Hello,

We sell radio-controlled aircraft under our own brand and have them made under contract. Our customers now want an FPV flying wing: an electric aircraft without a tail that is flown through its own camera. Please design the complete airframe with its drive and controls. We expect to sell 6,000 a year.

The span is 950 mm. Ready to fly with the equipment below it should weigh no more than 1,200 g, and it must be able to carry up to 200 g of video gear. It should fly steadily at 40 km/h, reach 90 km/h, and survive 5 g when a pilot pulls out of a dive.

One person launches it by hand and lands it on its underside, often on damp grass, between 0 and 40 °C. For the car it must come apart with one hand tool, and each piece must then lie within 750 x 500 mm.

Customers already own the following, and it has to fit:
- a 3S (11.1 V) lithium pack, 106 x 35 x 33 mm, 245 g, with an XT60 plug
- a stick camera, 39 x 55 x 22 mm, 49 g, which needs a clear view ahead
- a 5.8 GHz video transmitter, 25 x 46 x 12 mm, with an SMA rod antenna, 24 g together
- a 2.4 GHz receiver, 38 x 22 x 12 mm, and its satellite, 26 x 20 x 7 mm

The pack must be quick to reach at the field, and the video transmitter must not spoil the control link.

Our contract maker has a general consumer-goods plant: machining, casting, sheet metal, wire work, plastics and foam moulding, thermoforming, woodworking, printing, textiles and electronics assembly. It also buys from the usual hobby suppliers.

Regards,
Product management

---

## What the flying asks for

With the listed camera set the video gear weighs 73 g. A full 200 g adds 127 g, so I size the structure for about 1,370 g. At 5 g that is 67 N of lift. The outline gives about 32 dm² of wing, of which 65 % lies outside the body. Each panel then lifts 22 N, centred 160 mm outside its joint: 3.5 N·m at the root.

At 40 km/h the air's dynamic pressure is 76 Pa, and 13.4 N / (76 Pa x 0.32 m²) asks for a lift coefficient of 0.55, which is modest. At 90 km/h the pressure is 383 Pa. That case sizes the controls and the hatch.

## Propeller behind, camera in front

A propeller in the nose would turn in the camera's view and meet the ground first. I put it at the tail, about 245 mm behind the finger grips in the belly's sides. The price is ground clearance: its radius is 101.5 mm and the belly reaches only 67 mm below the shaft. The speed controller brakes the propeller but can't park it level, so a fixed blade could strike on landing. I therefore use a folding propeller: its blades hinge on a yoke, 15 mm from the shaft, and the airstream lays them back once it is braked. A blade that still hangs swings back when it touches the grass. Turning, the blades still reach 34.5 mm below the belly, so the motor must never run with the aircraft on the ground. The thrust has to be measured.

At launch the propeller passes the thrower's hand. A launch lock in the throttle lead, a small board with an accelerometer and a gyroscope, therefore holds the signal at stop from the moment the pack is plugged in. An accelerometer alone would take a raised nose for a throw: at 30 degrees it reads 9.8 x sin 30° = 4.9 m/s², which adds up to 6 m/s in 1.2 s. The gyroscope lets the board take gravity out, and only speed gained within the last second counts, so small errors can't add up while the thrower waits. The lock lets the throttle through once the aircraft has reached 6 m/s and kept it for 0.3 s, 1.8 m further on. In that time the aircraft can fall 9.8 x 0.3² / 2 = 0.44 m. At 6 m/s a lift coefficient of 0.55 carries only (6 / 11.1)² = 0.29 of the weight, so it sinks on until the motor has sped it up; that drop must still be worked out. The 5 V that the lead brings to receiver and servos passes straight through. Only a fresh plugging-in locks it again, so the pack must be unplugged between flights. Until then a touched throttle can start the propeller at the owner's hand, so the lock must also close after landing, which it doesn't yet. It has to be tested that neither carrying nor a broken-off throw opens the lock, and how much height it costs.

## Keeping a dense foam light

Foam suits belly landings and gives the curved skin in one pressing. The maker's foam weighs 150 g/l. A solid wing panel of about 1.9 l would weigh 285 g, and the whole aircraft about 2 kg, tail-heavy. Two 3.5 mm skins over 0.0855 m² weigh 90 g. So the wings are shells with ribs every 57 mm, each closed by a glued panel from below. The body is two shells with 4 mm walls, split on the plane of the propeller shaft, with bulkheads across the belly.

## Three large pieces for the car

A one-piece 950 mm wing breaks the 750 mm limit, so both panels come off. A carbon tube, 8 mm outside, 6 mm inside and 500 mm long, slides through the body into a glued sleeve in each panel. Its section modulus is 34 mm³, so 3.5 N·m gives about 100 MPa, low for carbon. It isn't glued, and lies captive between the wings. A plywood tongue and one M3 screw hold each panel on.

Outside the tube a 3 mm carbon rod stiffens the foam. At the tube's end the moment is 1.1 N·m. If the rod carried it alone it would see about 415 MPa; the skins share the load.

## Balancing without a tail

The section is reflexed, so it trims itself. I estimate the neutral point at 362 mm behind the nose and the mean chord at 381 mm. With the pack centred at 88 mm the aircraft balances at 336 mm, a margin of 26 / 381 = 7 %. Sliding the pack moves this between 335 and 343 mm. A pack amidships would need ballast in the nose.

With 200 g of gear, the extra carried at the camera, balance moves to about 323 mm. Sliding the pack aft recovers 6 mm. It stays stable but nose-heavy.

## Propeller drive

An 8 x 6 inch propeller at about 12,000 rpm has a pitch speed of 0.152 m x 200/s = 30 m/s, or 109 km/h, which leaves room above 90. A 1400 rpm/V outrunner drives it directly. I estimate 9 N of thrust at 26 A. At 0.0068 N·m/A that is 0.18 N·m, against 0.15 continuous and 0.20 peak, so full throttle is for launch and climb; how long the motor stands it at 40 °C must be measured. The controller is rated at 30 A.

Thrust passes from the rotor's shoulder into the rear ball bearing, then through an aluminium cross and a glass-filled nylon mount onto a shoulder in both shells. The cross is screwed on from behind, so the motor comes out aft.

## Elevon drive

At 90 km/h and 20 degrees, with an assumed hinge coefficient of 0.3, an elevon of 0.02 m² and 57 mm chord needs 383 x 0.02 x 0.057 x 0.3 = 0.13 N·m. The hinge adds about 0.02.

A 12 g servo stalls at 0.2 N·m. Its 13 mm arm pushes with 15.4 N on a lever of 21.8 mm, which gives about 0.33 N·m. The 0.15 N·m needed equals the drive's continuous rating, with nothing in hand on an assumed coefficient: if the measured moment is higher, a stronger servo must go in. The arm turns 35 degrees for 20 at the elevon; there the stalled push rises to 15.4 N / cos 35° = 19 N.

The hinge could be a thin web of foam, but a web 350 mm long may not fill from a weighed charge. I use two adhesive films, one over the 1.6 mm gap and one folded up into it.

## A hatch that lifts without tools

The canopy covers pack and electronics and carries the camera. Screws would slow every pack change, so four pairs of magnets hold it, about 12 N each. Suction at 90 km/h is roughly 383 Pa x 0.055 m² x 0.5 = 11 N, against 48 N. A 2 mm plywood rim under the canopy carries the upper magnets and gives fingers a hard edge at two nose recesses.

## Leads, air and the radio link

The video transmitter sits in the right wing and the satellite receiver in the left, 505 mm apart across the span; the main receiver, on the shelf, is only about 250 mm from the transmitter. The leads of transmitter and satellite lie in slits in the skin and part at plugs in wells near the canopy's rear corners. Each servo lead parts at the wing root. The XT60 socket stands upright in the equipment shelf; pulling its plug isolates everything. A small board filters the transmitter's supply and makes 5 V for the camera. Cooling air enters at the nose and leaves by a slot in the canopy and round the motor.

## Processes at 6,000 a year

- **Foam shells, elevons and winglets** are pressed. They need draft of 1 to 2 degrees and pockets that open up or down.
- **Plywood plates** are laser cut, as flat outlines need no tool.
- **Mount, horns and clevises** are injection moulded.
- **Pushrods** are bent stainless wire, for damp grass.
- **The propeller adapter** is turned in aluminium.

Motor, servos, controller, carbon, magnets and connectors are bought.

## Assembly and field service

Tray, shelf, mount, root plates and lower magnets go into the belly, then the deck is glued on. The motor follows from behind and the electronics through the hatch. Each wing is finished with winglet, servo, cover and elevon, then slid onto the tube. Its servo is plugged in 30 mm short of home, before the wing is pushed up to the body and screwed; the plug in the well comes last.

To take a wing off, the owner parts the plug in the well, removes one screw, slides the wing out and unplugs the servo.

## Check against the brief

- **Span 950 mm:** met, over the winglets' feet.
- **Mass 1,200 g:** missed. I estimate 1,241 g; the dense foam is the cause. It must give way to foam of 100 g/l, which takes 180 / 3 = 60 g off the wings' skins alone, for 1,181 g; mass, strength and balance then have to be proved again.
- **200 g of video gear:** to be tested. Thrust falls to 9 / 13.4 = 0.67 of weight, and balance moves forward.
- **40 and 90 km/h:** to be tested; the lift coefficient and pitch speed allow both, but the thrust left at 90 km/h has yet to be set against the drag.
- **5 g:** to be tested. The tube sees only about 100 MPa, but the foam panels and the foam round the tube are unproven.
- **Pieces within 750 x 500 mm:** met. The body is 665 x 260 mm with the blades swung out, a wing 391 x 426 mm and the tube 500 mm long. Laid back, the blades end 650 + 101.5 - 15 = 736.5 mm behind the nose, which fits too.
- **One hand tool:** met, a hex key.
- **Hand launch and belly landing:** to be tested. A fixed propeller would reach 101.5 - 67 = 34.5 mm below the belly; laid back, the blades stay within about 21 mm of the shaft, 67 - 21 = 46 mm above the belly's lowest point. With the nose over atan(46 / 545) = 5 degrees up, though, their ends touch first, so the tail needs a skid, which isn't in the model yet. The launch is to be tested with its lock; the propeller is the weak spot.
- **Damp grass, 0 to 40 °C:** to be tested. The air openings are unsealed, so the two bare circuit boards need lacquer, which the model lacks.
- **Listed equipment:** met, each item has its seat, and the camera sees ahead down to 24 degrees below its axis, where the nose begins.
- **Quick access to the pack:** met, the canopy lifts by hand.
- **Control link:** to be tested in flight.
- **6,000 a year:** processes chosen for it; not costed.

A 4S pack would overload the controller with this propeller and needs a smaller one.

The model that follows still has the 150 g/l foam. That holds up its release, as it decides whether the aircraft weighs what you asked. So do the tests of the launch lock, which protects the thrower, and of landing on the folded propeller.

design.py (build123d, millimetres) builds the pieces and their assembly, and ends with product, the parts list, where each made piece names the folder of its shop programs. Part 1 of 2:

FILE: design.py
"""Skywalker X2, a 950 mm FPV flying wing of moulded foam.

The airframe's pieces share one origin: the tip of the nose, on the parting plane of the two body shells.
x runs out along the left wing, y aft, z up. Handed pieces are drawn for the left (hand = 1) and mirrored.
"""

import math
from bisect import bisect
from functools import cache

from build123d import *


# ---------------------------------------------------------------- outer form
HALF_SPAN = 475
KEEL = 67  # parting plane above the lowest point of the belly
HINGE_Y, HINGE_Z = 575, 10  # the elevons' hinge line runs straight across, in the upper skin
HINGE_UNDER = 1  # underside below the parting plane at the hinge
# Solid in that foam, the aircraft would weigh about 2 kg and be tail-heavy, so the large mouldings are ribbed shells
WALL, WING_WALL, RIB = 4, 3.5, 5
DRAFT, POCKET_DRAFT = 1, 2  # degrees, on seams and in pockets
GAP, PLY_GAP = 0.15, 0.4  # between mouldings and round what sits in a pocket; round cut plywood
LEADING_EDGE = [(0, 0), (20, 6), (30, 15), (37, 28), (44, 52), (53, 97), (59, 124), (67, 148), (77, 168), (93, 187),
                (112, 205), (134, 224), (184, 268), (258, 322), (340, 375), (480, 459)]  # x, y
FULLNESS = [(0, 106, 36), (45, 106, 36), (75, 92, 32), (110, 76, 27), (184, 60, 21), (258, 50, 17), (340, 41, 13),
            (480, 30, 8)]  # x, and how full the aerofoil is above and below
AEROFOIL = (1, 1.86, 0.36)  # weights of nose, crest and reflex
HUMP = [(0, 0, 30, 2), (104, 0, 30, 2), (118, 4, 44, 2.2), (140, 17, 58, 2.7), (170, 29, 66, 3.1), (200, 40, 69, 3),
        (235, 47, 71, 2.7), (280, 46, 72, 2.5), (350, 39, 77, 2.4), (440, 24, 94, 2.4), (500, 23, 96, 2.1),
        (560, 26, 84, 2), (620, 31, 72, 2.3)]  # y, height over the aerofoil, half-width, squareness
POD = [(0, 0, 1, 3), (6, 7, 20, 3), (15, 16, 30, 3), (29, 27, 37, 3), (46, 31, 42, 3), (62, 37, 46, 3), (98, 47, 51, 3),
       (150, 53, 60, 3), (220, 54, 66, 3), (320, 49, 68, 3), (420, 41, 64, 3), (520, 33, 56, 3), (620, 28, 46, 3)]  # the same, below
HUMP_BLEND, POD_BLEND, BLUNT_EDGE = 1.6, 1.3, 3.3
STATIONS = [0.4, 1.2, 2.6, 4.6, 7.4, 11, 15.5, 21, 28, 36, 45, 55, *range(66, 270, 11), 276, 290, 306, *range(324, 630, 20)]
SKIN_OVERRUN = 160  # the body's skin is drawn this far out and trimmed at the wing joint
ROOT_X = 110
SEAM = [(145, 211), (ROOT_X, 236)]  # the wing joint kinks outward to the leading edge
TAIL = [(ROOT_X, 586), (62, 607), (30, 612)]
BELLY_TAIL = [(ROOT_X, 522), (52, 548), (43, 610), TAIL[-1]]  # behind this the upper shell alone forms the trailing edge
TAIL_HOLLOW = [(105.5, 525), (105.5, 620), (42.5, 620), (52.6, 548.6)]  # under each stub's trailing edge
CANOPY_EDGE = [(105, 176), (70, 201), (67, 441)]
CANOPY_CORNER = 12
CANOPY_VENT = (50, 7)  # cooling air leaves by this slot in its rear edge
DECK_LINE_Y, DECK_LINE = 431, 1.2  # moulded panel line across the deck
FIN = [(30, 464, 611, 35), (34, 473, 611, 25), (38, 485, 610, 16), (43, 502, 607, 11), (50, 521, 604, 8), (60, 546, 600, 6),
       (68, 566, 596, 4.4), (73, 579, 592, 2.4)]  # z, y of front and back, half-thickness; its foot flares into the deck
FIN_ROOM = [(26, 500, 576, 15), (52, 542, 575, 3.2)]  # the same, inside
DIMPLE_AT, DIMPLE_R = (44, 21, -1), 18  # finger recesses under the canopy's rim
INLET_W, INLET_DEPTH = 7, 20

# ---------------------------------------------------------------- inside the body
PLY, ROOT_PLY = 2, 3
RIM_PROUD = 0.7
RIM_OPENING = [(17, 20), (26, 31), (34, 66), (38, 120), (58, 170), (58, 402), (46, 414), (46, 450)]  # half of it; open behind, so that it lifts clear of the leads
RIM_LAND = 7  # the shells' wall where they meet
POD_ROOM = [(61, 30), (61, 400), (47, 520), (35, 578)]  # half outline
STUB_ROOMS = [(88, 280, 32, 72), (94, 420, 20, 94)]  # x, y, width, length
DECK_ROOMS = [[(74.5, 215), (105.5, 231), (105.5, 442), (71.5, 442)],
              [(34, 446), (34, 473), (105.5, 473), (105.5, 517), (47, 543), (41, 579)]]  # a stub's, and half of the cowl's
TRAY_Y, TRAY_L, TRAY_W, TRAY_DEPTH = 109, 158, 58, 22
TRAY_NOSE, TRAY_SLOT = (38, 36), (56, 16)  # width in front and length of the taper; lightening slots
REAR_BAY, REAR_BAY_DEPTH, REAR_BAY_HEIGHT = [(30, 416), (27, 520), (16, 582)], 20, 24
CANOPY_TONGUE = [(13, 22), (16, 28)], 7  # half outline and depth; it drops through the rim into the belly
MAGNET_D, MAGNET_H = 10, 2  # four pairs of about 12 N each, against 12 N of suction and weight on the whole canopy
MAGNETS = [(46, 114), (56, 422)]
PEGS, PEG_D, PEG_H = [(97, 212), (62, 518)], 10, 6
GRIP_AT, GRIP_R = (70, 400, -34), 22
STRAP_W, STRAP_T, STRAP_YS, STRAP_SLOT = 16, 1.2, (78, 128), (7, 22)  # the slots suit packs 35 to 44 wide
PAD, PAD_CORNER = (35, 150, 2), 4
# With the pack as drawn the centre of gravity is at 336, a static margin of 7 %; the pack slides 4 forward and 33 aft, for 335 to 343.
BATTERY, BATTERY_Y = (35, 106, 33), 88  # 3S 3000 mAh, short form; the tray also takes a 44 x 137 pack, with 20 to slide
SHELF_Y, SHELF_L, SHELF_W, LEDGE_DEPTH = 265, 150, 84, 14
SHELF_WINDOWS, SHELF_WINDOW = (208, 322), (22, 18)  # y; in line with the speed controller, for its supply leads and cooling air
TAPE = (20, 30, 1)
BOARD_AT, BOARD_SIDE, BOARD_T, BOARD_CORNER = (-20, 270), 40, 1.6, 3
BOARD_HOLES = 30.5  # flight controller pattern
STANDOFF_H, STANDOFF_STUD, STANDOFF_BORE = 10, 6, 8
JST = {"XH": (2.5, 5.75, 7, 9.8), "PH": (2, 4.5, 6, 8)}  # JST headers: pitch, depth, height, and height with the plug
# Each socket takes only its own plug, and none takes the balance plug of a 3S or 4S pack (XH, 4 or 5 poles).
SOCKETS = {"J1": (0, -14, "XH", 2), "J2": (0, 14, "XH", 3), "J3": (-14, 0, "PH", 4)}  # x, y on the board, series, poles
XT60_AT, XT60, XT60_PITCH = (-20, 216), (15.5, 8, 16), 7.2  # Amass XT60; it stands upright, with 20 of room for fingers all round the plug
XT60_FLANGE, XT60_HOLES, XT60_PROUD, XT60_NOSE, XT60_CAP = (34, 16, 3), 25, 0.5, 7, 13  # panel socket XT60E1-M, capped plug XT60H-F
RECEIVER_AT, RECEIVER = (-16, 316), (22, 38, 12)
AERIAL_D, AERIAL_L = 1.1, 31
SERVO_PLUG, SERVO_PLUG_PITCH, PLUG_GRIP = (2.5, 7.8, 14), 2.54, 0.04  # JR plug
SERVO_SOCKET, SERVO_SOCKET_DEPTH = (4, 10.8, 18), 10
LEAD_PLUG, LEAD_SOCKET, LEAD_SOCKET_DEPTH, LEAD_SOCKET_Z = (7.8, 4.5, 10), (9.6, 5.7, 9), 4, 16.5  # JST PH, wire to wire
ESC_AT, ESC = (21, 250), (26, 55, 10)
LOCK_AT, LOCK = (3.5, 322), (10, 20, 1.6)  # the launch lock's board, in the throttle lead
BULLET_Y, BULLET_D, BULLET_L, BULLET_PITCH = 286, 5, 22, 7
BULKHEADS = [(54, RIB), (MAGNETS[0][1] - 2, RIB), (150, RIB), (190, 12), (241, RIB), (337, RIB), (MAGNETS[1][1], RIB), (505, RIB)]  # y, thickness
CORE_D, CORE_PITCH, PHASE_D, SUPPLY_D = 1.2, 1.3, 3, 3.5  # 26, 16 and 14 AWG
SHEATH_D = 2  # three cores of 28 AWG
M3_CLEAR, M3_LOOSE = 3.4, 4.2

# ---------------------------------------------------------------- wings
WING_STATIONS = [104, 124, 146, 172, 200, 232, 266, 300, 336, 372, 408, 444, 480]
WINGLET_HEEL_Y, TIP_UNDER = 622, -6
WINGLET_T, WINGLET_LEAN = 3, 7
WINGLET = [(452, 0), (540, 51), (647, 77)]  # y, z: toe, a point of the curved edge, peak
WINGLET_TABS, TAB_L, TAB_T, TAB_REACH = [(494, 15), (556, 1)], 18, 4.4, 6  # y, z
HINGE_GAP, HINGE_BEVEL, THROW = 1.6, 32, 20
ELEVON = [(112, 586), (143, 636), (456, 628), (466, 606)]
ELEVON_RISE, ELEVON_EDGE, ELEVON_ROOT = (0.01, 0.12), 3, 8  # reflex at its inner and outer end; thickness behind and in front
# Each elevon hangs on two films, one over the gap and one folded up into it. Stuck together there, they take 0.02 N m and 1.1 % of strain at full throw
HINGE_TAPE, UNDER_TAPE_W, TAPE_SINK, TAPE_SLOPE = (350, 25, 0.05), 19, 0.2, 3
JOINER_Y, JOINER_D, JOINER_BORE, JOINER_L = 464, 8, 6, 500  # it slides through the body, and lies captive between the wings
SLEEVE_D, SLEEVE_L = 10, 140
SPAR, SPAR_D, SPAR_Z = [(150, 264), (453, 460)], 3, 1
ROOT_SCREW = (95, 344)
ROOT_PLATE, WING_TONGUE, TONGUE_X = (34, 44), (54, 28), 111
COVER = [(114, 248), (460, 472), (460, 567), (114, 567)]  # the panel that closes the wing from below
COVER_LEDGE, WING_RIBS = 3.5, range(175, 410, 57)
T_NUT_D, T_NUT_FLANGE, WING_WASHER = 4.2, 10, (9, 3.2, 0.8)
SLIT, SLIT_W, SLIT_FLOOR = [(ROOT_X - 4, 449), (232, 484)], 2.6, 14.5
WIRE_HOLE, WIRE_SLOT, WIRE_WAY = (86, 450), (9.3, 5.4), 10  # the foam grips the lead's socket lightly in this well
SATELLITE_AT, SATELLITE, SATELLITE_FLOOR = (265, 480), (26, 20, 7), 14.5  # a satellite receiver
VTX_AT, VTX, VTX_FLOOR = (-240, 433), (25, 46, 12), 18
ANTENNA_AT, ANTENNA_LEAN, ELBOW_L = (-230, 372, 22), 5, 16
SMA_D, SMA_PITCH, SMA_L, SMA_FLATS = 6.35, 25.4 / 36, 6, 8  # SMA, 1/4-36
SMA_DISH_R, SMA_DISH_FLOOR, SMA_RUN = 70, 16, 8  # a shallow dish lets fingers or a spanner reach the nut, and the antenna has room to back off
ANTENNA = [(5, -4), (5, 48), (3, 122), (2, 125)]  # radius, height
DIPOLE_D, DIPOLE_L, COAX_D = 3, 100, 1.8  # fed by RG178 inside the elbow
CAMERA_AT, CAMERA, LENS_D, LENS_L = (0, 196, 71), (39, 55, 22), 22, 12
LENS_COLLAR = (26, 3)
CAMERA_HOLE, CAMERA_SLOT = (0, 228), (16, 8)  # passes the camera's plug

# ---------------------------------------------------------------- elevon drive
SERVO_AT = (258, 505, 1)  # where the shaft leaves the case
SERVO_L, SERVO_T, SERVO_H, SERVO_TOWER, SERVO_LUGS, SERVO_OFFSET = 23, 12, 22, 4, 32, 5.5
SPLINE_D, ARM_R, ARM_T, ARM_OUT = 4.8, 13, 1.6, 2
LEAD_Y, LEAD_W, LEAD_H = 495, 11.4, 4.2  # takes a JR socket
ROD_D, ROD_BEND_R, ROD_CROSS = 1.8, 2.7, 2  # the stalled servo's 15 N stresses the Z-bend to 130 MPa
ROD_HOOK_R, ROD_TAIL = 4, 3  # a wide second bend, which swings through the arm's hole
ROD_THREAD, ROD_PITCH, ROD_THREAD_L, ROD_IN = 2, 0.4, 10, 6  # M2; the clevis is screwed along it to set the neutral, and can't turn once it is pinned
CLEVIS, CLEVIS_SLOT, CLEVIS_NOSE, CLEVIS_PILOT = (5.4, 20, 4.6), (2.3, 10), 3, 1.4
PIN_D, PIN_HOLE, PIN_GRIP, PIN_HEAD = 2, 2.1, 5.6, (3.5, 0.7)
CLIP_GROOVE, CLIP_D, CLIP_T = 1.5, 4, 0.4  # DIN 6799
HORN_Y, HORN_T, HORN_SEAT, HORN_HOLE, HORN_EYE = 577, 2, 1, 2.15, 3
HORN_FOOT_Y, HORN_FOOT, HORN_PAD = 597, (16, 26, 1.5), 2  # the stalled servo puts 0.11 MPa on the foot's glue, without the tang's help
HORN_TANG, HORN_KEY_D, HORN_KEY_PITCH = (22, 5.5), 2.6, 7  # glue runs through three holes in the tang and keys it into the foam

MOTOR_Y, MOTOR_D, MOTOR_L, MOTOR_FOOT, SHAFT_D, SHAFT_OUT = 602, 28, 31, 4, 4, 8
MOTOR_HOLES = [(8, 0), (-8, 0), (0, 9.5), (0, -9.5)]  # 16 x 19 M3 pattern
STATOR_D, STATOR_L, STATOR_Z, SLOTS, POLES = 22, 16, 8, 12, 14
BEARING_D, BEARING_W, BEARING_ZS = 9, 4, (2, 22)  # 684
MOUNT_D, MOUNT_L, MOUNT_WALL, MOUNT_FLOOR, MOUNT_TABS, MOUNT_EYE = 42, 14, 2, 2.5, 60, 8
CROSS_R, CROSS_W, CROSS_T, CROSS_EYE = 17, 9, 2, 6  # the motor's cross, holes 34 apart
BOSS_D, BOSS_L, BOSS_PILOT = 7, 12, 2.6  # for ST2.9 thread-forming screws in glass-filled nylon; the drafted pilot stays clear of their core
MOUNT_WINDOW_R, MOUNT_WINDOW_D, TUNNEL_D = 12.5, 9, 34
ADAPTER_D, ADAPTER_L, ADAPTER_BORE_L, ADAPTER_GAP, ADAPTER_CHAMFER = 14, 12, 8.5, 0.5, 0.5
STUD_D, STUD_PITCH, STUD_L, STUD_THREAD_L, STUD_CHAMFER = 5, 0.8, 18, 10, 0.6  # M5
SET_SCREW_Z, SET_SCREW_L, SHAFT_FLAT = 4.2, 5, 0.4
PROP_PITCH, HUB_D, HUB_L, PROP_ANGLE = 152, 13, 9, 18
YOKE_R, YOKE_W, YOKE_SLOT, BLADE_EYE, BLADE_PIN_D = 15, 10, 5.4, 4, 3  # the blades hinge at YOKE_R and fold aft
BLADE = [(21, 12, 5), (28, 15, 3.4), (36, 17, 2.4), (52, 17, 2), (68, 15, 1.7), (82, 12, 1.4), (94, 9, 1.1), (101.5, 5, 0.9)]  # radius, chord, thickness

# ---------------------------------------------------------------- worked out
TIP_X = HALF_SPAN - WINGLET_T
TRAY_Z, SHELF_Z = PLY - TRAY_DEPTH, PLY - LEDGE_DEPTH  # their upper faces
BATTERY_Z = TRAY_Z + PAD[2]
BOARD_Z = SHELF_Z + STANDOFF_H
XT60_Z = SHELF_Z + XT60_PROUD
TAPE_Z = HINGE_Z - TAPE_SINK
MOUNT_Y = MOTOR_Y - CROSS_T
JOINER_Z = JOINER_D / 2
SLEEVE_END = JOINER_L / 2 + GAP
ROD_Z = SERVO_AT[2] - ARM_R
ARM_X = SERVO_AT[0] + ARM_OUT + ARM_T / 2
ROD_SET = ROD_CROSS + ROD_BEND_R
HORN_X = ARM_X + ROD_SET
CLEVIS_Y = HORN_Y + CLEVIS_NOSE - CLEVIS[1]
ROD_L = CLEVIS_Y + ROD_IN - SERVO_AT[1]
ADAPTER_Z = MOTOR_L + ADAPTER_GAP
PROP_Z = ADAPTER_Z + ADAPTER_L
SMA_END = (ANTENNA_AT[0] - VTX_AT[0], ANTENNA_AT[1] + ELBOW_L - VTX_AT[1], ANTENNA_AT[2] - VTX_FLOOR)  # on the transmitter
TAPE_X = (ELEVON[0][0] + ELEVON[-1][0]) / 2
HANDS = (1, -1)
BASE = (Align.CENTER, Align.CENTER, Align.MIN)
HANG = (Align.CENTER, Align.CENTER, Align.MAX)


def tan(degrees):
    return math.tan(math.radians(degrees))


# ================================================================ lofting
def fair(rows, u, column=1):
    """A column's value at u, on a fair curve through the rows that never overshoots them."""
    us, vs = [r[0] for r in rows], [r[column] for r in rows]
    steps = [b - a for a, b in zip(us, us[1:])]
    rates = [(b - a) / h for a, b, h in zip(vs, vs[1:], steps)]
    inner = [3 * (g + h) / ((2 * h + g) / p + (h + 2 * g) / q) if p * q > 0 else 0 for p, q, g, h in zip(rates, rates[1:], steps, steps[1:])]
    slopes = [rates[0], *inner, rates[-1]]
    i = min(max(bisect(us, u) - 1, 0), len(us) - 2)
    h, t = steps[i], (u - us[i]) / steps[i]
    return (1 - t) ** 2 * ((1 + 2 * t) * vs[i] + t * h * slopes[i]) + t * t * ((3 - 2 * t) * vs[i + 1] + (t - 1) * h * slopes[i + 1])


def evenly(rows, count):
    """The rows at even steps, for a loft that doesn't bulge."""
    first, last = rows[0][0], rows[-1][0]
    return [[fair(rows, first + (last - first) * k / (count - 1), column) for column in range(len(rows[0]))] for k in range(count)]


def edge_y(x):
    """The leading edge, which rounds into the nose."""
    return fair([(a, math.sqrt(b)) for a, b in LEADING_EDGE], abs(x)) ** 2


def edge_x(y):
    inside, outside = 0, HALF_SPAN
    for _ in range(30):
        x = (inside + outside) / 2
        inside, outside = (x, outside) if edge_y(x) < y else (inside, x)
    return inside


def skin_height(x, y, side):
    """Distance of the upper (side 1) or lower (-1) skin from the parting plane: the reflexed aerofoil, with hump or pod on it."""
    column, at_hinge, swell, blend = (1, HINGE_Z, HUMP, HUMP_BLEND) if side > 0 else (2, HINGE_UNDER, POD, POD_BLEND)
    t, full = max(y - edge_y(x), 0) / (HINGE_Y - edge_y(x)), fair(FULLNESS, abs(x), column)
    nose, crest, reflex = AEROFOIL
    if t <= 1:
        wing = math.sqrt(t) * (at_hinge + full * (1 - t) * (nose * (1 - t) ** 2 + crest * t * (1 - t) + reflex * t * t))
    else:
        wing = at_hinge + (t - 1) * (at_hinge / 2 - reflex * full) * (side > 0)
    across = min(abs(x) / fair(swell, y, 2), 1)
    return wing + fair(swell, y) * (1 - across ** fair(swell, y, 3)) ** blend


def outer_height(x, y, side):
    """The body's skin; the lower shell keeps a blunt rear edge, so that its mould fills."""
    return math.hypot(skin_height(x, y, side), BLUNT_EDGE * y / HINGE_Y if side < 0 else 0)


def inner_height(x, y, side):
    """The same for the inside of a shell."""
    height = skin_height(x, y, side)
    return height - WALL * math.hypot(1, skin_height(abs(x) + 1, y, side) - height, skin_height(x, y + 1, side) - height)


def across_body(y, half, height, side):
    """A section across the body: the curve of the height function, closed just past the parting plane."""
    xs = [half * math.sin(1.45 * k / 24) / math.sin(1.45) for k in range(24, -25, -1)]
    points, foot = [Vector(x, side * height(x, y, side)) for x in xs], -side * 8
    heel = half + abs(points[0].Y - foot) * tan(POCKET_DRAFT)
    with BuildSketch(Plane.XZ.offset(-y)) as section:
        with BuildLine():
            add(Edge.make_spline(points, parameters=list(range(len(points)))))
            Polyline(points[-1], (-heel, foot), (heel, foot), points[0])
        make_face()
    return section.sketch


@cache
def body_skin(side):
    """All that lies under the body's upper skin (side 1) or over its lower skin (-1)."""
    sections = [across_body(y, min(edge_x(y) - 0.25, SKIN_OVERRUN), outer_height, side) for y in STATIONS]
    with BuildPart() as skin:
        loft(sections)
        split(bisect_by=Plane.XY, keep=Keep.TOP if side > 0 else Keep.BOTTOM)
    return skin.part


@cache
def body_inside(side):
    """The room one wall inside that skin."""
    sections = [across_body(y, min(edge_x(y - 2) - RIM_LAND, SKIN_OVERRUN - 20), inner_height, side) for y in STATIONS if y > 20]
    with BuildPart() as inside:
        loft(sections)
    return inside.part


@cache
def wing_skin():
    sections = []
    for x in WING_STATIONS:
        front, points = edge_y(x), []
        for k in range(16, -17, -1):
            y, side = front + (HINGE_Y + 6 - front) * (k / 16) ** 2, 1 if k > 0 else -1
            points.append(Vector(y, side * skin_height(x, y, side)))
        with BuildSketch(Plane.YZ.offset(x)) as section:
            with BuildLine():
                add(Edge.make_spline(points, parameters=list(range(len(points)))))
                Line(points[-1], points[0])
            make_face()
        sections.append(section.sketch)
    with BuildPart() as skin:
        loft(sections)
    return skin.part


# ================================================================ outlines and drafted tools
def whole(half):
    """A symmetric outline from its left half, listed front to back."""
    return [*half, *((-x, y) for x, y in reversed(half))]


def oblong(x, y, width, length, play=0):
    a, b = width / 2 + play, length / 2 + play
    return [(x + a, y - b), (x + a, y + b), (x - a, y + b), (x - a, y - b)]


def strip(start, end, width):
    a, b = Vector(start), Vector(end)
    side = (b - a).normalized().cross(Vector(0, 0, width / 2))
    return [(p.X, p.Y) for p in (a + side, b + side, b - side, a - side)]


def grown(corners, by):
    """An anticlockwise outline, moved outward."""
    points = [Vector(p) for p in corners]
    normals = [(b - a).normalized().cross(Vector(0, 0, 1)) for a, b in zip(points, points[1:] + points[:1])]
    moved = [p + (m + n) * (by / (1 + m.dot(n))) for p, m, n in zip(points, normals[-1:] + normals, normals)]
    return [(p.X, p.Y) for p in moved]


def drafted(corners, floor, mouth, radius=0, draft=POCKET_DRAFT, true_at=None, rounded=None):
    """A prism that widens from its floor to its mouth, and has the outline at its floor or at the height true_at."""
    level = floor if true_at is None else true_at
    with BuildPart() as prism:
        for z in (floor, mouth):
            by = (z - level) * math.copysign(tan(draft), mouth - floor)
            with BuildSketch(Plane.XY.offset(z)) as outline:
                Polygon(*grown(corners, by), align=None)
                if radius:
                    fillet([v for v in outline.vertices() if rounded is None or rounded(v)], radius + by)
        loft(ruled=True)
    return prism.part


def post(at, diameter, floor, mouth):
    """A round peg or socket that widens toward its mouth."""
    with BuildPart() as cone:
        with Locations(Plane((*at, floor), z_dir=(0, 0, mouth - floor))):
            Cone(diameter / 2, diameter / 2 + abs(mouth - floor) * tan(POCKET_DRAFT), abs(mouth - floor), align=BASE)
    return cone.part


def ball(at, radius):
    with BuildPart() as sphere:
        with Locations(at):
            Sphere(radius, rotation=(90, 0, 0))
    return sphere.part


def tube_groove(start, end, z, diameter):
    """A round-bottomed groove, open below, for a glued tube or rod."""
    a, b, r, depth = Vector(*start, z), Vector(*end, z), diameter / 2 + 0.05, 24
    way, lean = (b - a).normalized(), math.radians(POCKET_DRAFT)
    x, y = r * math.cos(lean), r * math.sin(lean)
    mouth = x + (depth + y) * tan(POCKET_DRAFT)
    with BuildPart() as groove:
        with BuildSketch(Plane(a - way * 3, x_dir=Vector(0, 0, 1).cross(way), z_dir=way)):
            with BuildLine():
                ThreePointArc((x, y), (0, r), (-x, y))
                Polyline((-x, y), (-mouth, -depth), (mouth, -depth), (x, y))
            make_face()
        extrude(amount=(b - a).length + 6)
        add(drafted(strip(start, end, 3 * diameter), z + r + 1, z - depth - 1), mode=Mode.INTERSECT)
    return groove.part


def room(inside, cell, *bosses):
    """A core: the part of a shell's inside that lies in a drafted cell, less the bosses that stand in it."""
    with BuildPart() as core:
        add(inside)
        add(cell, mode=Mode.INTERSECT)
        for boss in bosses:
            add(boss, mode=Mode.SUBTRACT)
    return core.part


def pair(tools):
    return [*tools, *(tool.mirror(Plane.YZ) for tool in tools)]


def handed(tools, hand):
    return [tool if hand > 0 else tool.mirror(Plane.YZ) for tool in tools]


def moulding(form):
    """A foam piece: its outer form, less what the upper and the lower half of its mould sink into it."""
    outer, from_above, from_below = form
    with BuildPart() as piece:
        add(outer)
        for tool in (*from_above, *from_below):
            add(tool, mode=Mode.SUBTRACT)
    return piece.part


# ================================================================ body
DECK_OUTLINE, BELLY_OUTLINE = (whole([(SEAM[0][0], -10), *SEAM, *tail]) for tail in (TAIL, BELLY_TAIL))
CANOPY_OUTLINE = whole([(CANOPY_EDGE[0][0], -12), *CANOPY_EDGE])


def canopy_prism(by, floor, mouth):
    return drafted(grown(CANOPY_OUTLINE, by), floor, mouth, CANOPY_CORNER + by, DRAFT, 0, lambda v: v.Y > DECK_LINE_Y)


def tray_outline(front, back):
    """It narrows into the nose."""
    return whole([(TRAY_NOSE[0] / 2, front), (TRAY_W / 2, front + TRAY_NOSE[1]), (TRAY_W / 2, back)])


def motor_seat():
    """The air tunnel, with the mount's seat and the shoulder that takes the thrust; half of it lies in each shell."""
    front, seat = MOUNT_Y - MOUNT_L - GAP, MOUNT_D / 2 + GAP
    start, end, bore = REAR_BAY[-1][1] - 10, TAIL[-1][1] + 8, TUNNEL_D / 2
    with BuildPart() as tunnel:
        with BuildSketch():
            Polygon((0, start), (bore - 5, start), (bore, front - 0.2), (seat, front), (seat, end), (0, end), align=None)
        revolve(axis=Axis.Y)
    return tunnel.part


def tab_slot(side):
    return drafted(oblong(0, MOUNT_Y - (MOUNT_L - 2) / 2, MOUNT_TABS, MOUNT_L - 2, 0.3), side * (MOUNT_WALL / 2 + 0.25), -side)


def fin_loft(rows):
    with BuildPart() as fin:
        for z, front, back, half in rows:
            with BuildSketch(Plane.XY.offset(z)):
                with Locations((0, (front + back) / 2)):
                    Ellipse((back - front) / 2, half, rotation=90)
        loft()
    return fin.part


@cache
def deck_form():
    with BuildPart() as outer:
        add(body_skin(1))
        add(drafted(DECK_OUTLINE, 100, -1, draft=DRAFT, true_at=0), mode=Mode.INTERSECT)
        add(fin_loft(evenly(FIN, 16)))
    line = [(x, skin_height(x, DECK_LINE_Y, 1) - DECK_LINE) for x in range(CANOPY_EDGE[-1][0] - 6, ROOT_X + 12, 12)]
    with BuildPart() as panel_line:
        with BuildSketch(Plane.XZ.offset(-DECK_LINE_Y)):
            with BuildLine():
                Spline(*line)
                Polyline(line[-1], (line[-1][0], 50), (line[0][0], 50), line[0])
            make_face()
        extrude(amount=DECK_LINE / 2, both=True)
    from_above = [canopy_prism(GAP, -1, 100), *pair([panel_line.part, drafted(oblong(*WIRE_HOLE, *WIRE_SLOT), WIRE_WAY - 1, 50, 0.5, DRAFT)])]
    reach = ROOT_X + 4
    from_below = [
        drafted(whole(REAR_BAY), REAR_BAY_HEIGHT, -1, 8, true_at=0),
        *pair([room(body_inside(1), drafted(DECK_ROOMS[0], 60, -1, 3, DRAFT, 0))]),
        room(body_inside(1), drafted(whole(DECK_ROOMS[1]), 60, -1, 3, DRAFT, 0), *pair([post(PEGS[1], PEG_D + 2 * WALL, -2, 62)])),
        *pair([room(body_inside(1), drafted(TAIL_HOLLOW, 60, -1, 3, DRAFT, 0))]),
        fin_loft(FIN_ROOM), motor_seat(), tab_slot(1),
        tube_groove((-reach, JOINER_Y), (reach, JOINER_Y), JOINER_Z, JOINER_D + GAP),
        drafted(oblong(0, LEAD_Y, 2 * reach, LEAD_W), LEAD_H, -1),
        drafted(oblong(0, WIRE_HOLE[1], 2 * WIRE_HOLE[0] + WIRE_SLOT[0] + 2, WIRE_SLOT[1] + 1.5), WIRE_WAY, -1),
        *pair([post(at, PEG_D + 2 * GAP, PEG_H + 0.5, -1) for at in PEGS])]
    return outer.part, from_above, from_below


def make_deck():
    """The body's upper shell: both wing stubs, the motor cowl and the fin."""
    return moulding(deck_form())


@cache
def belly_form():
    with BuildPart() as outer:
        add(body_skin(-1))
        add(drafted(BELLY_OUTLINE, -100, 1, draft=DRAFT, true_at=0), mode=Mode.INTERSECT)
        add(pair([post(at, PEG_D, PEG_H, -1) for at in PEGS]))
    (tongue_front, tongue_back), tongue_depth = CANOPY_TONGUE
    from_above = [
        canopy_prism(GAP, -PLY, 1),
        room(body_inside(-1), drafted(whole(POD_ROOM), -80, 1, 5, DRAFT, 0), *pair([ball(GRIP_AT, GRIP_R + WALL), ball(DIMPLE_AT, DIMPLE_R + WALL)]),
             *pair([post(at, MAGNET_D + 2 * WALL, 2, -82) for at in MAGNETS]),
             *(drafted(oblong(0, y, 2 * ROOT_X, thick), 2, -82, draft=DRAFT) for y, thick in BULKHEADS)),
        *pair([room(body_inside(-1), drafted(oblong(*cell), -30, 1, 3, true_at=0)) for cell in STUB_ROOMS]),
        drafted(grown(tray_outline(TRAY_Y - TRAY_L / 2 - 1, REAR_BAY[0][1] + 14), PLY_GAP), -TRAY_DEPTH, 1, 2),  # the tray's seat, and the cooling air's way
        drafted(oblong(0, SHELF_Y, SHELF_W, SHELF_L, PLY_GAP), -LEDGE_DEPTH, 1, 2),
        drafted(grown(whole([tongue_front, tongue_back, (tongue_back[0], tongue_back[1] + 4)]), GAP), -tongue_depth - 0.5, 1),
        *pair([post(at, MAGNET_D + 2 * GAP, -PLY - MAGNET_H, 1) for at in MAGNETS]),
        drafted(whole(REAR_BAY), -REAR_BAY_DEPTH, 1, 8, true_at=0),
        drafted(oblong(0, 20, INLET_W, 60), -INLET_DEPTH, 1),
        motor_seat(), tab_slot(-1),
        *pair([ball(DIMPLE_AT, DIMPLE_R), drafted(oblong(ROOT_X - ROOT_PLATE[0] / 2 + 1, ROOT_SCREW[1], ROOT_PLATE[0] + 4, ROOT_PLATE[1], PLY_GAP), -ROOT_PLY, 1)])]
    from_below = pair([ball(GRIP_AT, GRIP_R), drafted(oblong(TONGUE_X, ROOT_SCREW[1], *WING_TONGUE, PLY_GAP + GAP), 1 - ROOT_PLY, -30)])
    return outer.part, from_above, from_below


def make_belly():
    """The body's lower shell: the pod with its bays, air inlet and finger grips."""
    return moulding(belly_form())


@cache
def canopy_form():
    with BuildPart() as outer:
        add(body_skin(1))
        add(canopy_prism(-GAP, 100, -1), mode=Mode.INTERSECT)
        add(drafted(whole(CANOPY_TONGUE[0]), -CANOPY_TONGUE[1], 1, 2))
    seat = CAMERA_AT[2] - TAPE[2]
    from_above = [
        drafted(oblong(*CAMERA_AT[:2], *CAMERA[:2], GAP), seat, 100, 2.5),
        drafted(oblong(0, CAMERA_AT[1] - CAMERA[1] / 2, LENS_D, 2 * LENS_L + 4), seat + 0.5, 100),
        drafted(oblong(*CAMERA_HOLE, *CAMERA_SLOT), 50, 100, 2)]
    tongue_y, (ear, kink, corner) = CANOPY_TONGUE[0][-1][1], CANOPY_EDGE
    cell = drafted(grown(whole([(ear[0], tongue_y - WALL), ear, kink, corner]), -WALL - 1), 100, -1, 4, DRAFT, 0)
    camera_boss = drafted(oblong(0, CAMERA_AT[1] - 2, CAMERA[0], CAMERA[1] + 2 * LENS_L, WALL), seat - WALL, 102, 4)
    from_below = [
        room(body_inside(1), cell, camera_boss, *pair([post(at, MAGNET_D + 2 * WALL, -2, 70) for at in MAGNETS])),
        drafted(oblong(0, corner[1], 2 * REAR_BAY[0][0], 30), REAR_BAY_HEIGHT, -1),  # leads and cooling air pass aft
        drafted(oblong(0, corner[1], CANOPY_VENT[0], 2 * CANOPY_VENT[1]), 50, -1, 2, DRAFT)]
    return outer.part, from_above, from_below


def make_canopy():
    return moulding(canopy_form())


def make_rim():
    """The plywood frame under the canopy's edge. It carries the upper magnets, and fingers in the belly's recesses lift the canopy by it."""
    (far_x, far_y), kink, corner = CANOPY_EDGE
    edge = [(x, edge_y(x)) for x in (0, 11, 20, 27, 33, 39, 44, 49, 54, 59, 65, 72, 80, 90, far_x)]
    edge = grown([*edge, *((-x, y) for x, y in reversed(edge[1:]))], RIM_PROUD + 0.15)[:len(edge) - 1] + [edge[-1]]
    with BuildPart() as rim:
        with BuildSketch():
            with BuildLine():
                for k in range(0, len(edge) - 2, 2):
                    ThreePointArc(*edge[k:k + 3])
                Polyline(edge[-1], (far_x, corner[1] + 1), (0, corner[1] + 1), edge[0])
            make_face()
            mirror(about=Plane.YZ)
            with BuildSketch(mode=Mode.INTERSECT) as limit:
                Polygon(*grown(CANOPY_OUTLINE, -GAP), align=None)
                fillet([v for v in limit.vertices() if v.Y > DECK_LINE_Y], CANOPY_CORNER)
            with BuildSketch(mode=Mode.SUBTRACT) as opening:
                Polygon(*whole(RIM_OPENING), align=None)
                fillet(opening.vertices(), 4)
            with Locations(*magnet_places()):
                Circle(MAGNET_D / 2 + GAP, mode=Mode.SUBTRACT)
        extrude(amount=PLY)
    return rim.part


def magnet_places():
    return [(hand * x, y) for x, y in MAGNETS for hand in HANDS]


def xt60_holes():
    return [(XT60_AT[0], XT60_AT[1] + side * XT60_HOLES / 2) for side in HANDS]


def board_holes():
    return [(a * BOARD_HOLES / 2, b * BOARD_HOLES / 2) for a in HANDS for b in HANDS]


def make_tray():
    with BuildPart() as tray:
        with BuildSketch() as outline:
            Polygon(*tray_outline(-TRAY_L / 2, TRAY_L / 2), align=None)
            fillet(outline.vertices(), 5)
            with Locations(*((hand * (BATTERY[0] + STRAP_SLOT[0] - PLY_GAP) / 2, y - TRAY_Y) for y in STRAP_YS for hand in HANDS)):
                RectangleRounded(*STRAP_SLOT, 1, mode=Mode.SUBTRACT)
            with GridLocations(0, TRAY_L / 2 - 4, 1, 2):
                SlotOverall(*TRAY_SLOT, rotation=90, mode=Mode.SUBTRACT)
        extrude(amount=PLY)
    return tray.part


def make_pad():
    with BuildPart() as pad:
        with BuildSketch():
            RectangleRounded(*PAD[:2], PAD_CORNER)
        extrude(amount=PAD[2])
    return pad.part


def make_shelf():
    with BuildPart() as shelf:
        with BuildSketch():
            RectangleRounded(SHELF_W, SHELF_L, 5)
            with Locations((BOARD_AT[0], BOARD_AT[1] - SHELF_Y)):
                Circle(9, mode=Mode.SUBTRACT)
                with Locations(*board_holes()):
                    Circle(M3_CLEAR / 2, mode=Mode.SUBTRACT)
            with Locations((XT60_AT[0], XT60_AT[1] - SHELF_Y)):
                Rectangle(XT60[1] + PLY_GAP, XT60[0] + PLY_GAP, mode=Mode.SUBTRACT)
            with Locations(*((x, y - SHELF_Y) for x, y in xt60_holes())):
                Circle(M3_CLEAR / 2, mode=Mode.SUBTRACT)
            with Locations(*((ESC_AT[0], y - SHELF_Y) for y in SHELF_WINDOWS)):
                RectangleRounded(*SHELF_WINDOW, 4, mode=Mode.SUBTRACT)
        extrude(amount=PLY)
    return shelf.part


def make_root_plate():
    """Lies between the shells and carries the wing screw's nut, which is at the origin."""
    with BuildPart() as plate:
        with BuildSketch():
            with Locations((ROOT_X - 1 - ROOT_PLATE[0] / 2 - ROOT_SCREW[0], 0)):
                RectangleRounded(*ROOT_PLATE, 2)
            Circle(T_NUT_D / 2 - 0.05, mode=Mode.SUBTRACT)
        extrude(amount=ROOT_PLY)
    return plate.part


def make_wing_tongue():
    """Stands out of the wing's root and slides under the root plate; the screw is at the origin."""
    with BuildPart() as tongue:
        with BuildSketch() as outline:
            with Locations((TONGUE_X - ROOT_SCREW[0], 0)):
                Rectangle(*WING_TONGUE)
            chamfer(outline.vertices().group_by(Axis.X)[0], 4)
            Circle(M3_LOOSE / 2, mode=Mode.SUBTRACT)
            with Locations((TONGUE_X - ROOT_SCREW[0] + WING_TONGUE[0] / 4, 0)):
                Circle(5, mode=Mode.SUBTRACT)  # glue key
        extrude(amount=ROOT_PLY)
    return tongue.part


# ================================================================ wings
def tip_x(z):
    return TIP_X - (z - TIP_UNDER) * tan(WINGLET_LEAN)


@cache
def wing_form(hand):
    (servo_x, servo_y, servo_z), reach = SERVO_AT, ROOT_X - 4
    aft = HINGE_Y + 20
    joint = [(SEAM[0][0], 150), *SEAM, (ROOT_X, aft), (90, aft), (90, 150)]
    with BuildPart() as tip:
        with BuildSketch(Plane.XZ.offset(-aft)):
            Polygon((tip_x(-20), -20), (HALF_SPAN + 15, -20), (HALF_SPAN + 15, 45), (tip_x(45), 45), align=None)
        extrude(amount=aft - WINGLET[0][0] + 20)
    hinge_face = strip((ROOT_X - 15, HINGE_Y + 7), (HALF_SPAN + 10, HINGE_Y + 7), 14 + HINGE_GAP)
    (top_y, top_z), (low_y, low_z) = WINGLET_TABS
    tab_drop = WINGLET_T * tan(WINGLET_LEAN)
    from_above = [
        drafted(grown(joint, GAP), -20, 45, draft=DRAFT, true_at=0), tip.part,
        drafted(hinge_face, -18, 45, draft=DRAFT, true_at=HINGE_Z),
        Pos(TAPE_X, HINGE_Y - HINGE_GAP / 2, TAPE_Z) * Rot(-TAPE_SLOPE, 0, 0) * drafted(oblong(0, 0, HINGE_TAPE[0], HINGE_TAPE[1] - HINGE_GAP, GAP), 0, 5, draft=30),
        drafted(oblong(tip_x(top_z), top_y, 2 * TAB_REACH, TAB_L, GAP), top_z - tab_drop - TAB_T / 2 - 0.1, 45),
        drafted(strip(*SLIT, SLIT_W), SLIT_FLOOR, 45)]
    case_y, side = servo_y - SERVO_OFFSET, servo_z + SERVO_T / 2
    from_below = [
        tube_groove((reach, JOINER_Y), (SLEEVE_END, JOINER_Y), JOINER_Z, SLEEVE_D),
        tube_groove(*SPAR, SPAR_Z, SPAR_D),
        drafted(oblong(TONGUE_X, ROOT_SCREW[1], *WING_TONGUE, PLY_GAP), -ROOT_PLY, -30),
        drafted(oblong(servo_x - (SERVO_H + SERVO_TOWER) / 2, case_y, SERVO_H + SERVO_TOWER, SERVO_L, GAP), side, -30),
        drafted(oblong(servo_x - SERVO_TOWER - 5, case_y, 3, SERVO_LUGS, 0.3), side + 0.3, -30),
        drafted(oblong(servo_x + 3, servo_y, 9, 20), side - 1, -30),
        drafted(strip((reach, LEAD_Y), (servo_x - SERVO_H, LEAD_Y), LEAD_W), LEAD_H, -30),
        drafted(oblong(tip_x(low_z), low_y, 2 * TAB_REACH, TAB_L, GAP), low_z - tab_drop + TAB_T / 2 + 0.1, -30)]
    slit_end, dishes = SLIT[1], []
    if hand > 0:
        seats = [(oblong(*SATELLITE_AT, *SATELLITE[:2], GAP), SATELLITE_FLOOR - 0.2),
                 (strip((slit_end[0] - 2, slit_end[1]), (SATELLITE_AT[0], slit_end[1]), SLIT_W + 0.6), SLIT_FLOOR + 0.2)]
    else:
        (x, y), (mast_x, mast_y), floor = (-VTX_AT[0], VTX_AT[1]), (-ANTENNA_AT[0], ANTENNA_AT[1]), VTX_FLOOR
        seats = [(oblong(x, y, *VTX[:2], GAP), floor - TAPE[2]),
                 (strip((mast_x, mast_y - ANTENNA[0][0] - SMA_RUN), (mast_x, y), 2 * ANTENNA[0][0] + 1), floor - 0.7)]
        dishes = [(mast_x, mast_y + ELBOW_L + 1, SMA_DISH_FLOOR + SMA_DISH_R)]
    from_above += [*(drafted(outline, z, 45) for outline, z in seats), *(ball(centre, SMA_DISH_R) for centre in dishes)]
    bosses = [
        *(ball(centre, SMA_DISH_R + WING_WALL) for centre in dishes),
        *(drafted(grown(outline, WING_WALL), z - WING_WALL, 45) for outline, z in [*seats, (strip(*SLIT, SLIT_W), SLIT_FLOOR)]),
        drafted(strip((reach, JOINER_Y), (SLEEVE_END + RIB, JOINER_Y), SLEEVE_D + 2 * WING_WALL), 1, 45, draft=DRAFT),
        drafted(oblong(TONGUE_X, ROOT_SCREW[1], *WING_TONGUE, WING_WALL + 0.5), -20, 45, draft=DRAFT),
        drafted(grown(servo_window(), WING_WALL), -20, 45, draft=DRAFT),
        *(drafted(oblong(x, 400, WING_WALL, 400), -20, 45, draft=DRAFT) for x in WING_RIBS)]
    with BuildPart() as rebate:
        add(drafted(grown(COVER, GAP), WING_WALL + 2, -30, 5, DRAFT, 0))
        add(wing_skin().translate((0, 0, WING_WALL + 0.05)), mode=Mode.SUBTRACT)
    from_below += [rebate.part, room(wing_skin().translate((0, 0, -WING_WALL)), drafted(grown(COVER, -COVER_LEDGE), 44, -19, 3, DRAFT, 0), *bosses)]
    return handed([wing_skin()], hand)[0], handed(from_above, hand), handed(from_below, hand)


def servo_window():
    return oblong(SERVO_AT[0] - 9, SERVO_AT[1] - SERVO_OFFSET, SERVO_H + SERVO_TOWER + 10, SERVO_LUGS + 2)


@cache
def cover_form(hand):
    """What lies over the cover's inner face, and the tub that shapes its other faces."""
    with BuildPart() as tub:
        add(wing_skin())
        add(drafted(COVER, -30, WING_WALL + 2, 5, DRAFT, 0), mode=Mode.INTERSECT)
        for window in (servo_window(), oblong(TONGUE_X, ROOT_SCREW[1], *WING_TONGUE, 2 * PLY_GAP)):
            add(drafted(window, 2 * WING_WALL, -30, 2, true_at=0), mode=Mode.SUBTRACT)
    return handed([wing_skin().translate((0, 0, WING_WALL)), tub.part], hand)


def wing_cover(hand):
    over, tub = cover_form(hand)
    with BuildPart() as cover:
        add(tub)
        add(over, mode=Mode.SUBTRACT)
    return cover.part


def make_left_cover():
    return wing_cover(1)


def make_right_cover():
    return wing_cover(-1)


def make_left_wing():
    return moulding(wing_form(1))


def make_right_wing():
    return moulding(wing_form(-1))


def elevon_loft(section):
    """A straight loft from the elevon's inner to its outer end; section gives the corners (y, z) for a reflex."""
    with BuildPart() as part:
        for x, rise in zip((ROOT_X - 40, HALF_SPAN + 30), ELEVON_RISE):
            with BuildSketch(Plane.YZ.offset(x)):
                Polygon(*section(rise), align=None)
        loft(ruled=True)
    return part.part


@cache
def elevon_form(hand):
    """What lies under the elevon's upper skin, which is level under the tape and reflexed behind it, and the tub that shapes its other faces."""
    nose, crease, tail = HINGE_Y + HINGE_GAP / 2, HINGE_Y + HINGE_TAPE[1] / 2 + GAP, max(y for _, y in ELEVON)
    under_skin = elevon_loft(lambda rise: [(nose - 40, -40), (tail + 40, -40), (tail + 40, TAPE_Z + (tail + 40 - crease) * rise), (crease, TAPE_Z), (nose - 40, TAPE_Z)])
    plan = [(ELEVON[-1][0], nose - 10), *reversed(ELEVON), (ELEVON[0][0], nose - 10)]
    with BuildPart() as tub:
        add(elevon_loft(lambda rise: [(nose - 10 * tan(HINGE_BEVEL), TAPE_Z + 10), (nose + ELEVON_ROOT * tan(HINGE_BEVEL), TAPE_Z - ELEVON_ROOT),
                                      (tail + 1, TAPE_Z + (tail - crease) * rise - ELEVON_EDGE), (tail + 1, TAPE_Z + 10)]))
        add(drafted(plan, -10, 30, true_at=HINGE_Z), mode=Mode.INTERSECT)
        add(drafted(oblong(HORN_X, HORN_FOOT_Y, *HORN_FOOT[:2], HORN_PAD), HORN_SEAT, TAPE_Z - 1, HORN_PAD))
        add(drafted(oblong(HORN_X, HORN_FOOT_Y, HORN_T, HORN_TANG[0], 0.1), HORN_SEAT + HORN_TANG[1] + 0.1, 0, draft=DRAFT), mode=Mode.SUBTRACT)
    return handed([under_skin, tub.part], hand)


def elevon(hand):
    under_skin, tub = elevon_form(hand)
    with BuildPart() as flap:
        add(tub)
        add(under_skin, mode=Mode.INTERSECT)
    return flap.part


def make_hinge_tape():
    """The hinge line is the x axis. The upper film lies on wing and elevon; the lower one lines the wing's rear face and the elevon's bevel."""
    length, width, film = HINGE_TAPE
    gap, leg = HINGE_GAP / 2, (UNDER_TAPE_W - HINGE_GAP) / 2
    rise = (width / 2 - gap) * tan(TAPE_SLOPE)
    on_wing, on_bevel = Vector(-gap + leg * tan(DRAFT), -leg), Vector(gap, 0) + Vector(0, -leg).rotate(Axis.Z, HINGE_BEVEL)
    with BuildPart() as tape:
        with BuildSketch(Plane.YZ):
            Polygon((-width / 2, rise), (-gap, 0), (width / 2, 0), (width / 2, film), (-gap, film), (-width / 2, rise + film), align=None)
            Polygon((gap, 0), (-gap, 0), on_wing, on_wing + Vector(film, 0), (film - gap, -film), (gap - film / 2, -film),
                    on_bevel - Vector(film, 0).rotate(Axis.Z, HINGE_BEVEL), on_bevel, align=None)
        extrude(amount=length / 2, both=True)
    return tape.part


def make_left_elevon():
    return elevon(1)


def make_right_elevon():
    return elevon(-1)


def winglet(hand):
    """Lies flat on its outer face, x along its height and y aft; the tabs stand up from its inner face."""
    slant = 1 / math.cos(math.radians(WINGLET_LEAN))
    toe, crest, peak = (((z - TIP_UNDER) * slant, y) for y, z in WINGLET)
    with BuildPart() as plate:
        with BuildSketch() as outline:
            with BuildLine():
                ThreePointArc(toe, crest, peak)
                Polyline(peak, (-2 * TIP_UNDER, WINGLET_HEEL_Y + 1), (0, WINGLET_HEEL_Y - 4), (0, toe[1] + 6), toe)
            make_face()
            fillet(outline.vertices().sort_by(Axis.X)[-1], 1)
        extrude(amount=WINGLET_T, taper=POCKET_DRAFT)
        for y, z in WINGLET_TABS:
            with BuildSketch(Plane.XY.offset(WINGLET_T)):
                with Locations(((z - TIP_UNDER) * slant, y)):
                    Rectangle(TAB_T, TAB_L)
            with BuildSketch(Plane.XY.offset(WINGLET_T + TAB_REACH - 0.5)):
                with Locations(((z - TIP_UNDER) * slant, y)):
                    Rectangle(WINGLET_T, TAB_L - 1)
            loft(ruled=True)
        if hand < 0:
            mirror(about=Plane.YZ, mode=Mode.REPLACE)
    return plate.part


def make_left_winglet():
    return winglet(1)


def make_right_winglet():
    return winglet(-1)


# ================================================================ linkage
def make_horn():
    """The clevis pin is at the origin, along x."""
    seat, middle = HORN_SEAT - ROD_Z, HORN_FOOT_Y - HORN_Y
    width, length, thick = HORN_FOOT
    with BuildPart() as horn:
        with BuildSketch(Plane.YZ):
            Polygon((-2, 2), (1.3, -2.6), (middle + length / 2 - 6, seat - thick), (middle + length / 2 - 6, seat - thick / 2),
                    (middle - length / 2 + 1, seat - thick / 2), (middle - length / 2 + 1, seat - thick), align=None)
            Circle(HORN_EYE)
            with Locations((middle, seat + HORN_TANG[1] / 2 - thick / 4)):
                Rectangle(HORN_TANG[0], HORN_TANG[1] + thick / 2)
            with Locations((middle, seat + HORN_TANG[1] / 2)), GridLocations(HORN_KEY_PITCH, 0, 3, 1):
                Circle(HORN_KEY_D / 2, mode=Mode.SUBTRACT)
            with Locations((0, 0), (3, 3.5)):
                Circle(HORN_HOLE / 2, mode=Mode.SUBTRACT)
        extrude(amount=HORN_T / 2, both=True)
        with BuildSketch(Plane.YZ):
            with Locations((middle, seat - thick / 2)):
                Rectangle(length, thick)
        extrude(amount=width / 2, both=True, taper=DRAFT)
    return horn.part


def clevis_fork():
    """The slot between the clevis's tines."""
    with BuildPart() as fork:
        with BuildSketch(Plane.XZ.offset(CLEVIS_SLOT[1] - CLEVIS[1])):
            Rectangle(CLEVIS_SLOT[0], 2 * CLEVIS[2])
        extrude(amount=-CLEVIS_SLOT[1] - 1, taper=-0.6)
    return fork.part


def clevis_blank():
    """As moulded: the rod comes in along y at the origin."""
    width, length, height = CLEVIS
    with BuildPart() as blank:
        with BuildSketch(Plane.XZ.offset(-length)):
            RectangleRounded(width, height, 0.8)
        extrude(amount=length, taper=0.6)
        add(clevis_fork(), mode=Mode.SUBTRACT)
        with Locations(Plane.XZ):
            Cylinder(CLEVIS_PILOT / 2, length, align=HANG, mode=Mode.SUBTRACT)
    return blank.part


def make_clevis():
    with BuildPart() as clevis:
        add(clevis_blank())
        with Locations(Plane.XZ):
            Cylinder(ROD_THREAD / 2, CLEVIS[1] - CLEVIS_SLOT[1] + 1, align=HANG, mode=Mode.SUBTRACT)
        with Locations(Plane.YZ), Locations((CLEVIS[1] - CLEVIS_NOSE, 0)):
            Cylinder(PIN_HOLE / 2, 2 * CLEVIS[0], mode=Mode.SUBTRACT)
    return clevis.part


def make_clevis_pin():
    """Its head lies below z = 0; the clip's groove follows the grip."""
    with BuildPart() as pin:
        Cylinder(PIN_D / 2, PIN_GRIP + CLIP_T + 1, align=BASE)
        chamfer(pin.edges().sort_by(Axis.Z)[-1], 0.3)
        Cylinder(PIN_HEAD[0] / 2, PIN_HEAD[1], align=HANG)
        with Locations((0, 0, PIN_GRIP)):
            add(make_ring(PIN_HEAD[0], CLIP_GROOVE, CLIP_T + 0.05), mode=Mode.SUBTRACT)
    return pin.part


def make_clip():
    """An E-clip, open toward x."""
    with BuildPart() as clip:
        with BuildSketch():
            Circle(CLIP_D / 2)
            Circle(CLIP_GROOVE / 2, mode=Mode.SUBTRACT)
            Rectangle(CLIP_D, 0.85 * CLIP_GROOVE, align=(Align.MIN, Align.CENTER), mode=Mode.SUBTRACT)
        extrude(amount=CLIP_T)
    return clip.part

def make_pushrod():
    """The Z-bend crosses the servo arm at the origin, along x."""
    with BuildPart() as rod:
        with BuildLine():
            FilletPolyline((ROD_SET, ROD_L), (ROD_SET, 0), (0, 0), radius=ROD_BEND_R)
            hook = CenterArc((0, -ROD_HOOK_R), ROD_HOOK_R, 90, 90)
            Line(hook @ 1, hook @ 1 - Vector(0, ROD_TAIL))
        end = Plane((ROD_SET, ROD_L, 0), z_dir=(0, -1, 0))
        with BuildSketch(end):
            Circle(ROD_D / 2)
        sweep()
        with Locations(end):
            Cylinder(ROD_THREAD / 2, ROD_THREAD_L, align=BASE)
    return rod.part


def make_servo_case():
    """The shaft leaves the case at the origin, along z."""
    with BuildPart() as case:
        with Locations((0, -SERVO_OFFSET, -SERVO_TOWER)):
            Box(SERVO_T, SERVO_L, SERVO_H, align=HANG)
        fillet(case.edges().filter_by(Axis.Z), 1)
        with BuildSketch(Plane.XY.offset(-SERVO_TOWER - 6)):
            with Locations((0, -SERVO_OFFSET)):
                RectangleRounded(SERVO_T - 0.4, SERVO_LUGS, 1)
                with GridLocations(0, SERVO_LUGS - 4, 1, 2):
                    Circle(1, mode=Mode.SUBTRACT)
        extrude(amount=2)
        Cylinder(SERVO_T / 2 - 0.3, SERVO_TOWER, align=HANG)
        with Locations((0, -6)):
            Cylinder(2.8, SERVO_TOWER, align=HANG)
        Cylinder(SPLINE_D / 2 + 0.03, 8, align=HANG, mode=Mode.SUBTRACT)
    return case.part


def make_servo_output():
    """Splined shaft, arm and its screw; the arm points along x."""
    with BuildPart() as output:
        with Locations((0, 0, -7.9)):
            Cylinder(SPLINE_D / 2, 8.5, align=BASE)
        with Locations((0, 0, 0.2)):
            Cylinder(3.5, ARM_OUT, align=BASE)
        with BuildSketch(Plane.XY.offset(ARM_OUT)):
            Circle(3.5)
            with Locations((ARM_R, 0)):
                Circle(2.4)
            Polygon((0, -3.3), (ARM_R, -2.4), (ARM_R, 2.4), (0, 3.3), align=None)
            with Locations((ARM_R - 3, 0), (ARM_R - 6, 0)):
                Circle(0.6, mode=Mode.SUBTRACT)
            with Locations((ARM_R, 0)):
                Circle(ROD_D / 2 + 0.1, mode=Mode.SUBTRACT)  # drilled out for the rod
        extrude(amount=ARM_T)
        with Locations((0, 0, ARM_OUT + ARM_T)):
            Cylinder(2, 1.3, align=BASE)
    return output.part


# ================================================================ propeller drive: z runs aft from the motor's foot
def mount_pilots():
    """The bosses' holes, widest where the screws go in."""
    with BuildPart() as pilots:
        with PolarLocations(CROSS_R, 4):
            Cone(BOSS_PILOT / 2 - BOSS_L * tan(0.6), BOSS_PILOT / 2, BOSS_L, align=HANG)
    return pilots.part


def make_mount():
    """A cup with a spoked floor, four bosses for the motor's cross, and two tabs, which lie between the shells."""
    with BuildPart() as mount:
        with BuildSketch():
            Circle(MOUNT_D / 2)
        extrude(amount=-MOUNT_L, taper=0.6)
        with BuildSketch():
            Rectangle(MOUNT_TABS, MOUNT_WALL + 0.2)
        extrude(amount=2 - MOUNT_L, taper=0.6)
        with Locations((0, 0, -MOUNT_FLOOR)):
            Cone(MOUNT_D / 2 - MOUNT_WALL + 0.2, MOUNT_D / 2 - MOUNT_WALL, MOUNT_L, align=HANG, mode=Mode.SUBTRACT)
        fillet(mount.edges().filter_by_position(Axis.Z, -MOUNT_FLOOR, -MOUNT_FLOOR), 0.8)
        with BuildSketch():
            with PolarLocations(CROSS_R, 4):
                Circle(BOSS_D / 2)
        extrude(amount=-BOSS_L, taper=0.6)
        add(mount_pilots(), mode=Mode.SUBTRACT)
        with BuildSketch():
            Circle(MOUNT_EYE / 2)
            with PolarLocations(MOUNT_WINDOW_R, 4, 45):
                Circle(MOUNT_WINDOW_D / 2)
        extrude(amount=-MOUNT_FLOOR, mode=Mode.SUBTRACT)
    return mount.part


def make_cross():
    """Screwed to the motor from in front and to the mount from behind, so that the motor comes out aft."""
    with BuildPart() as cross:
        with BuildSketch():
            with PolarLocations(0, 2, angular_range=180):
                SlotOverall(2 * CROSS_R + BOSS_D, CROSS_W)
            Circle(CROSS_EYE / 2, mode=Mode.SUBTRACT)
            with PolarLocations(CROSS_R, 4):
                Circle(M3_CLEAR / 2, mode=Mode.SUBTRACT)
        extrude(amount=CROSS_T)
        with Locations(*(Plane((x, y, 0), z_dir=(0, 0, -1)) for x, y in MOTOR_HOLES)):
            CounterSinkHole(1.6, 3.36, CROSS_T, 90)
    return cross.part


def make_motor_foot():
    with BuildPart() as foot:
        Cylinder(MOTOR_D / 2 - 0.2, MOTOR_FOOT, align=BASE)
        chamfer(foot.edges().sort_by(Axis.Z)[0], 0.8)
        Cylinder(BEARING_D / 2 + 1, BEARING_ZS[1] + BEARING_W, align=BASE)
        Cylinder(BEARING_D / 2 - 0.7, MOTOR_L, align=BASE, mode=Mode.SUBTRACT)
        Cylinder(BEARING_D / 2, BEARING_ZS[0] + BEARING_W, align=BASE, mode=Mode.SUBTRACT)
        with Locations((0, 0, BEARING_ZS[1])):
            Cylinder(BEARING_D / 2, BEARING_W, align=BASE, mode=Mode.SUBTRACT)
        with Locations(*MOTOR_HOLES):
            Cylinder(1.5, MOTOR_FOOT, align=BASE, mode=Mode.SUBTRACT)
        with PolarLocations(9.8, 4, 45):
            Cylinder(2.8, MOTOR_FOOT, align=BASE, mode=Mode.SUBTRACT)
    return foot.part


def make_motor_stator():
    """Twelve laminated teeth with their windings."""
    with BuildPart() as stator:
        with BuildSketch():
            Circle(STATOR_D / 2)
            Circle(STATOR_D / 2 - 0.8, mode=Mode.SUBTRACT)
            with PolarLocations(STATOR_D / 2, SLOTS, 180 / SLOTS):
                Rectangle(3, 1.2, mode=Mode.SUBTRACT)
            with PolarLocations(8.3, SLOTS):
                Rectangle(4.6, 1.6)
            Circle(BEARING_D / 2 + 2)
            Circle(BEARING_D / 2 + 1, mode=Mode.SUBTRACT)
        extrude(amount=STATOR_L)
        with Locations((0, 0, STATOR_L / 2)), PolarLocations(8.4, SLOTS):
            Box(3, 3.4, STATOR_L + 4)
    return stator.part


def make_motor_bell():
    """The can with its fourteen magnets, and the shaft."""
    skirt, cap = MOTOR_FOOT + 1, MOTOR_L - 3
    with BuildPart() as bell:
        with Locations((0, 0, skirt)):
            Cylinder(MOTOR_D / 2, MOTOR_L - skirt, align=BASE)
            chamfer(bell.edges().sort_by(Axis.Z)[-1], 1.5)
            Cylinder(MOTOR_D / 2 - 1, cap - skirt, align=BASE, mode=Mode.SUBTRACT)
        with Locations((0, 0, STATOR_Z)), PolarLocations(STATOR_D / 2 + 1.3, POLES):
            Box(2, 4, STATOR_L, align=BASE)
        with Locations((0, 0, cap)), PolarLocations(8.5, 5):
            Cylinder(2.8, 3, align=BASE, mode=Mode.SUBTRACT)
        with Locations((0, 0, BEARING_ZS[1] + BEARING_W)):
            Cylinder(2.8, 3, align=BASE)
        Cylinder(SHAFT_D / 2, MOTOR_L + SHAFT_OUT, align=BASE)
        with Locations((0, 0, BEARING_ZS[0])):
            Cylinder(2.8, 0.6, align=HANG)  # circlip
        with Locations((SHAFT_D - SHAFT_FLAT, 0, MOTOR_L + 1)):
            Box(SHAFT_D, SHAFT_D, SHAFT_OUT, align=BASE, mode=Mode.SUBTRACT)
    return bell.part
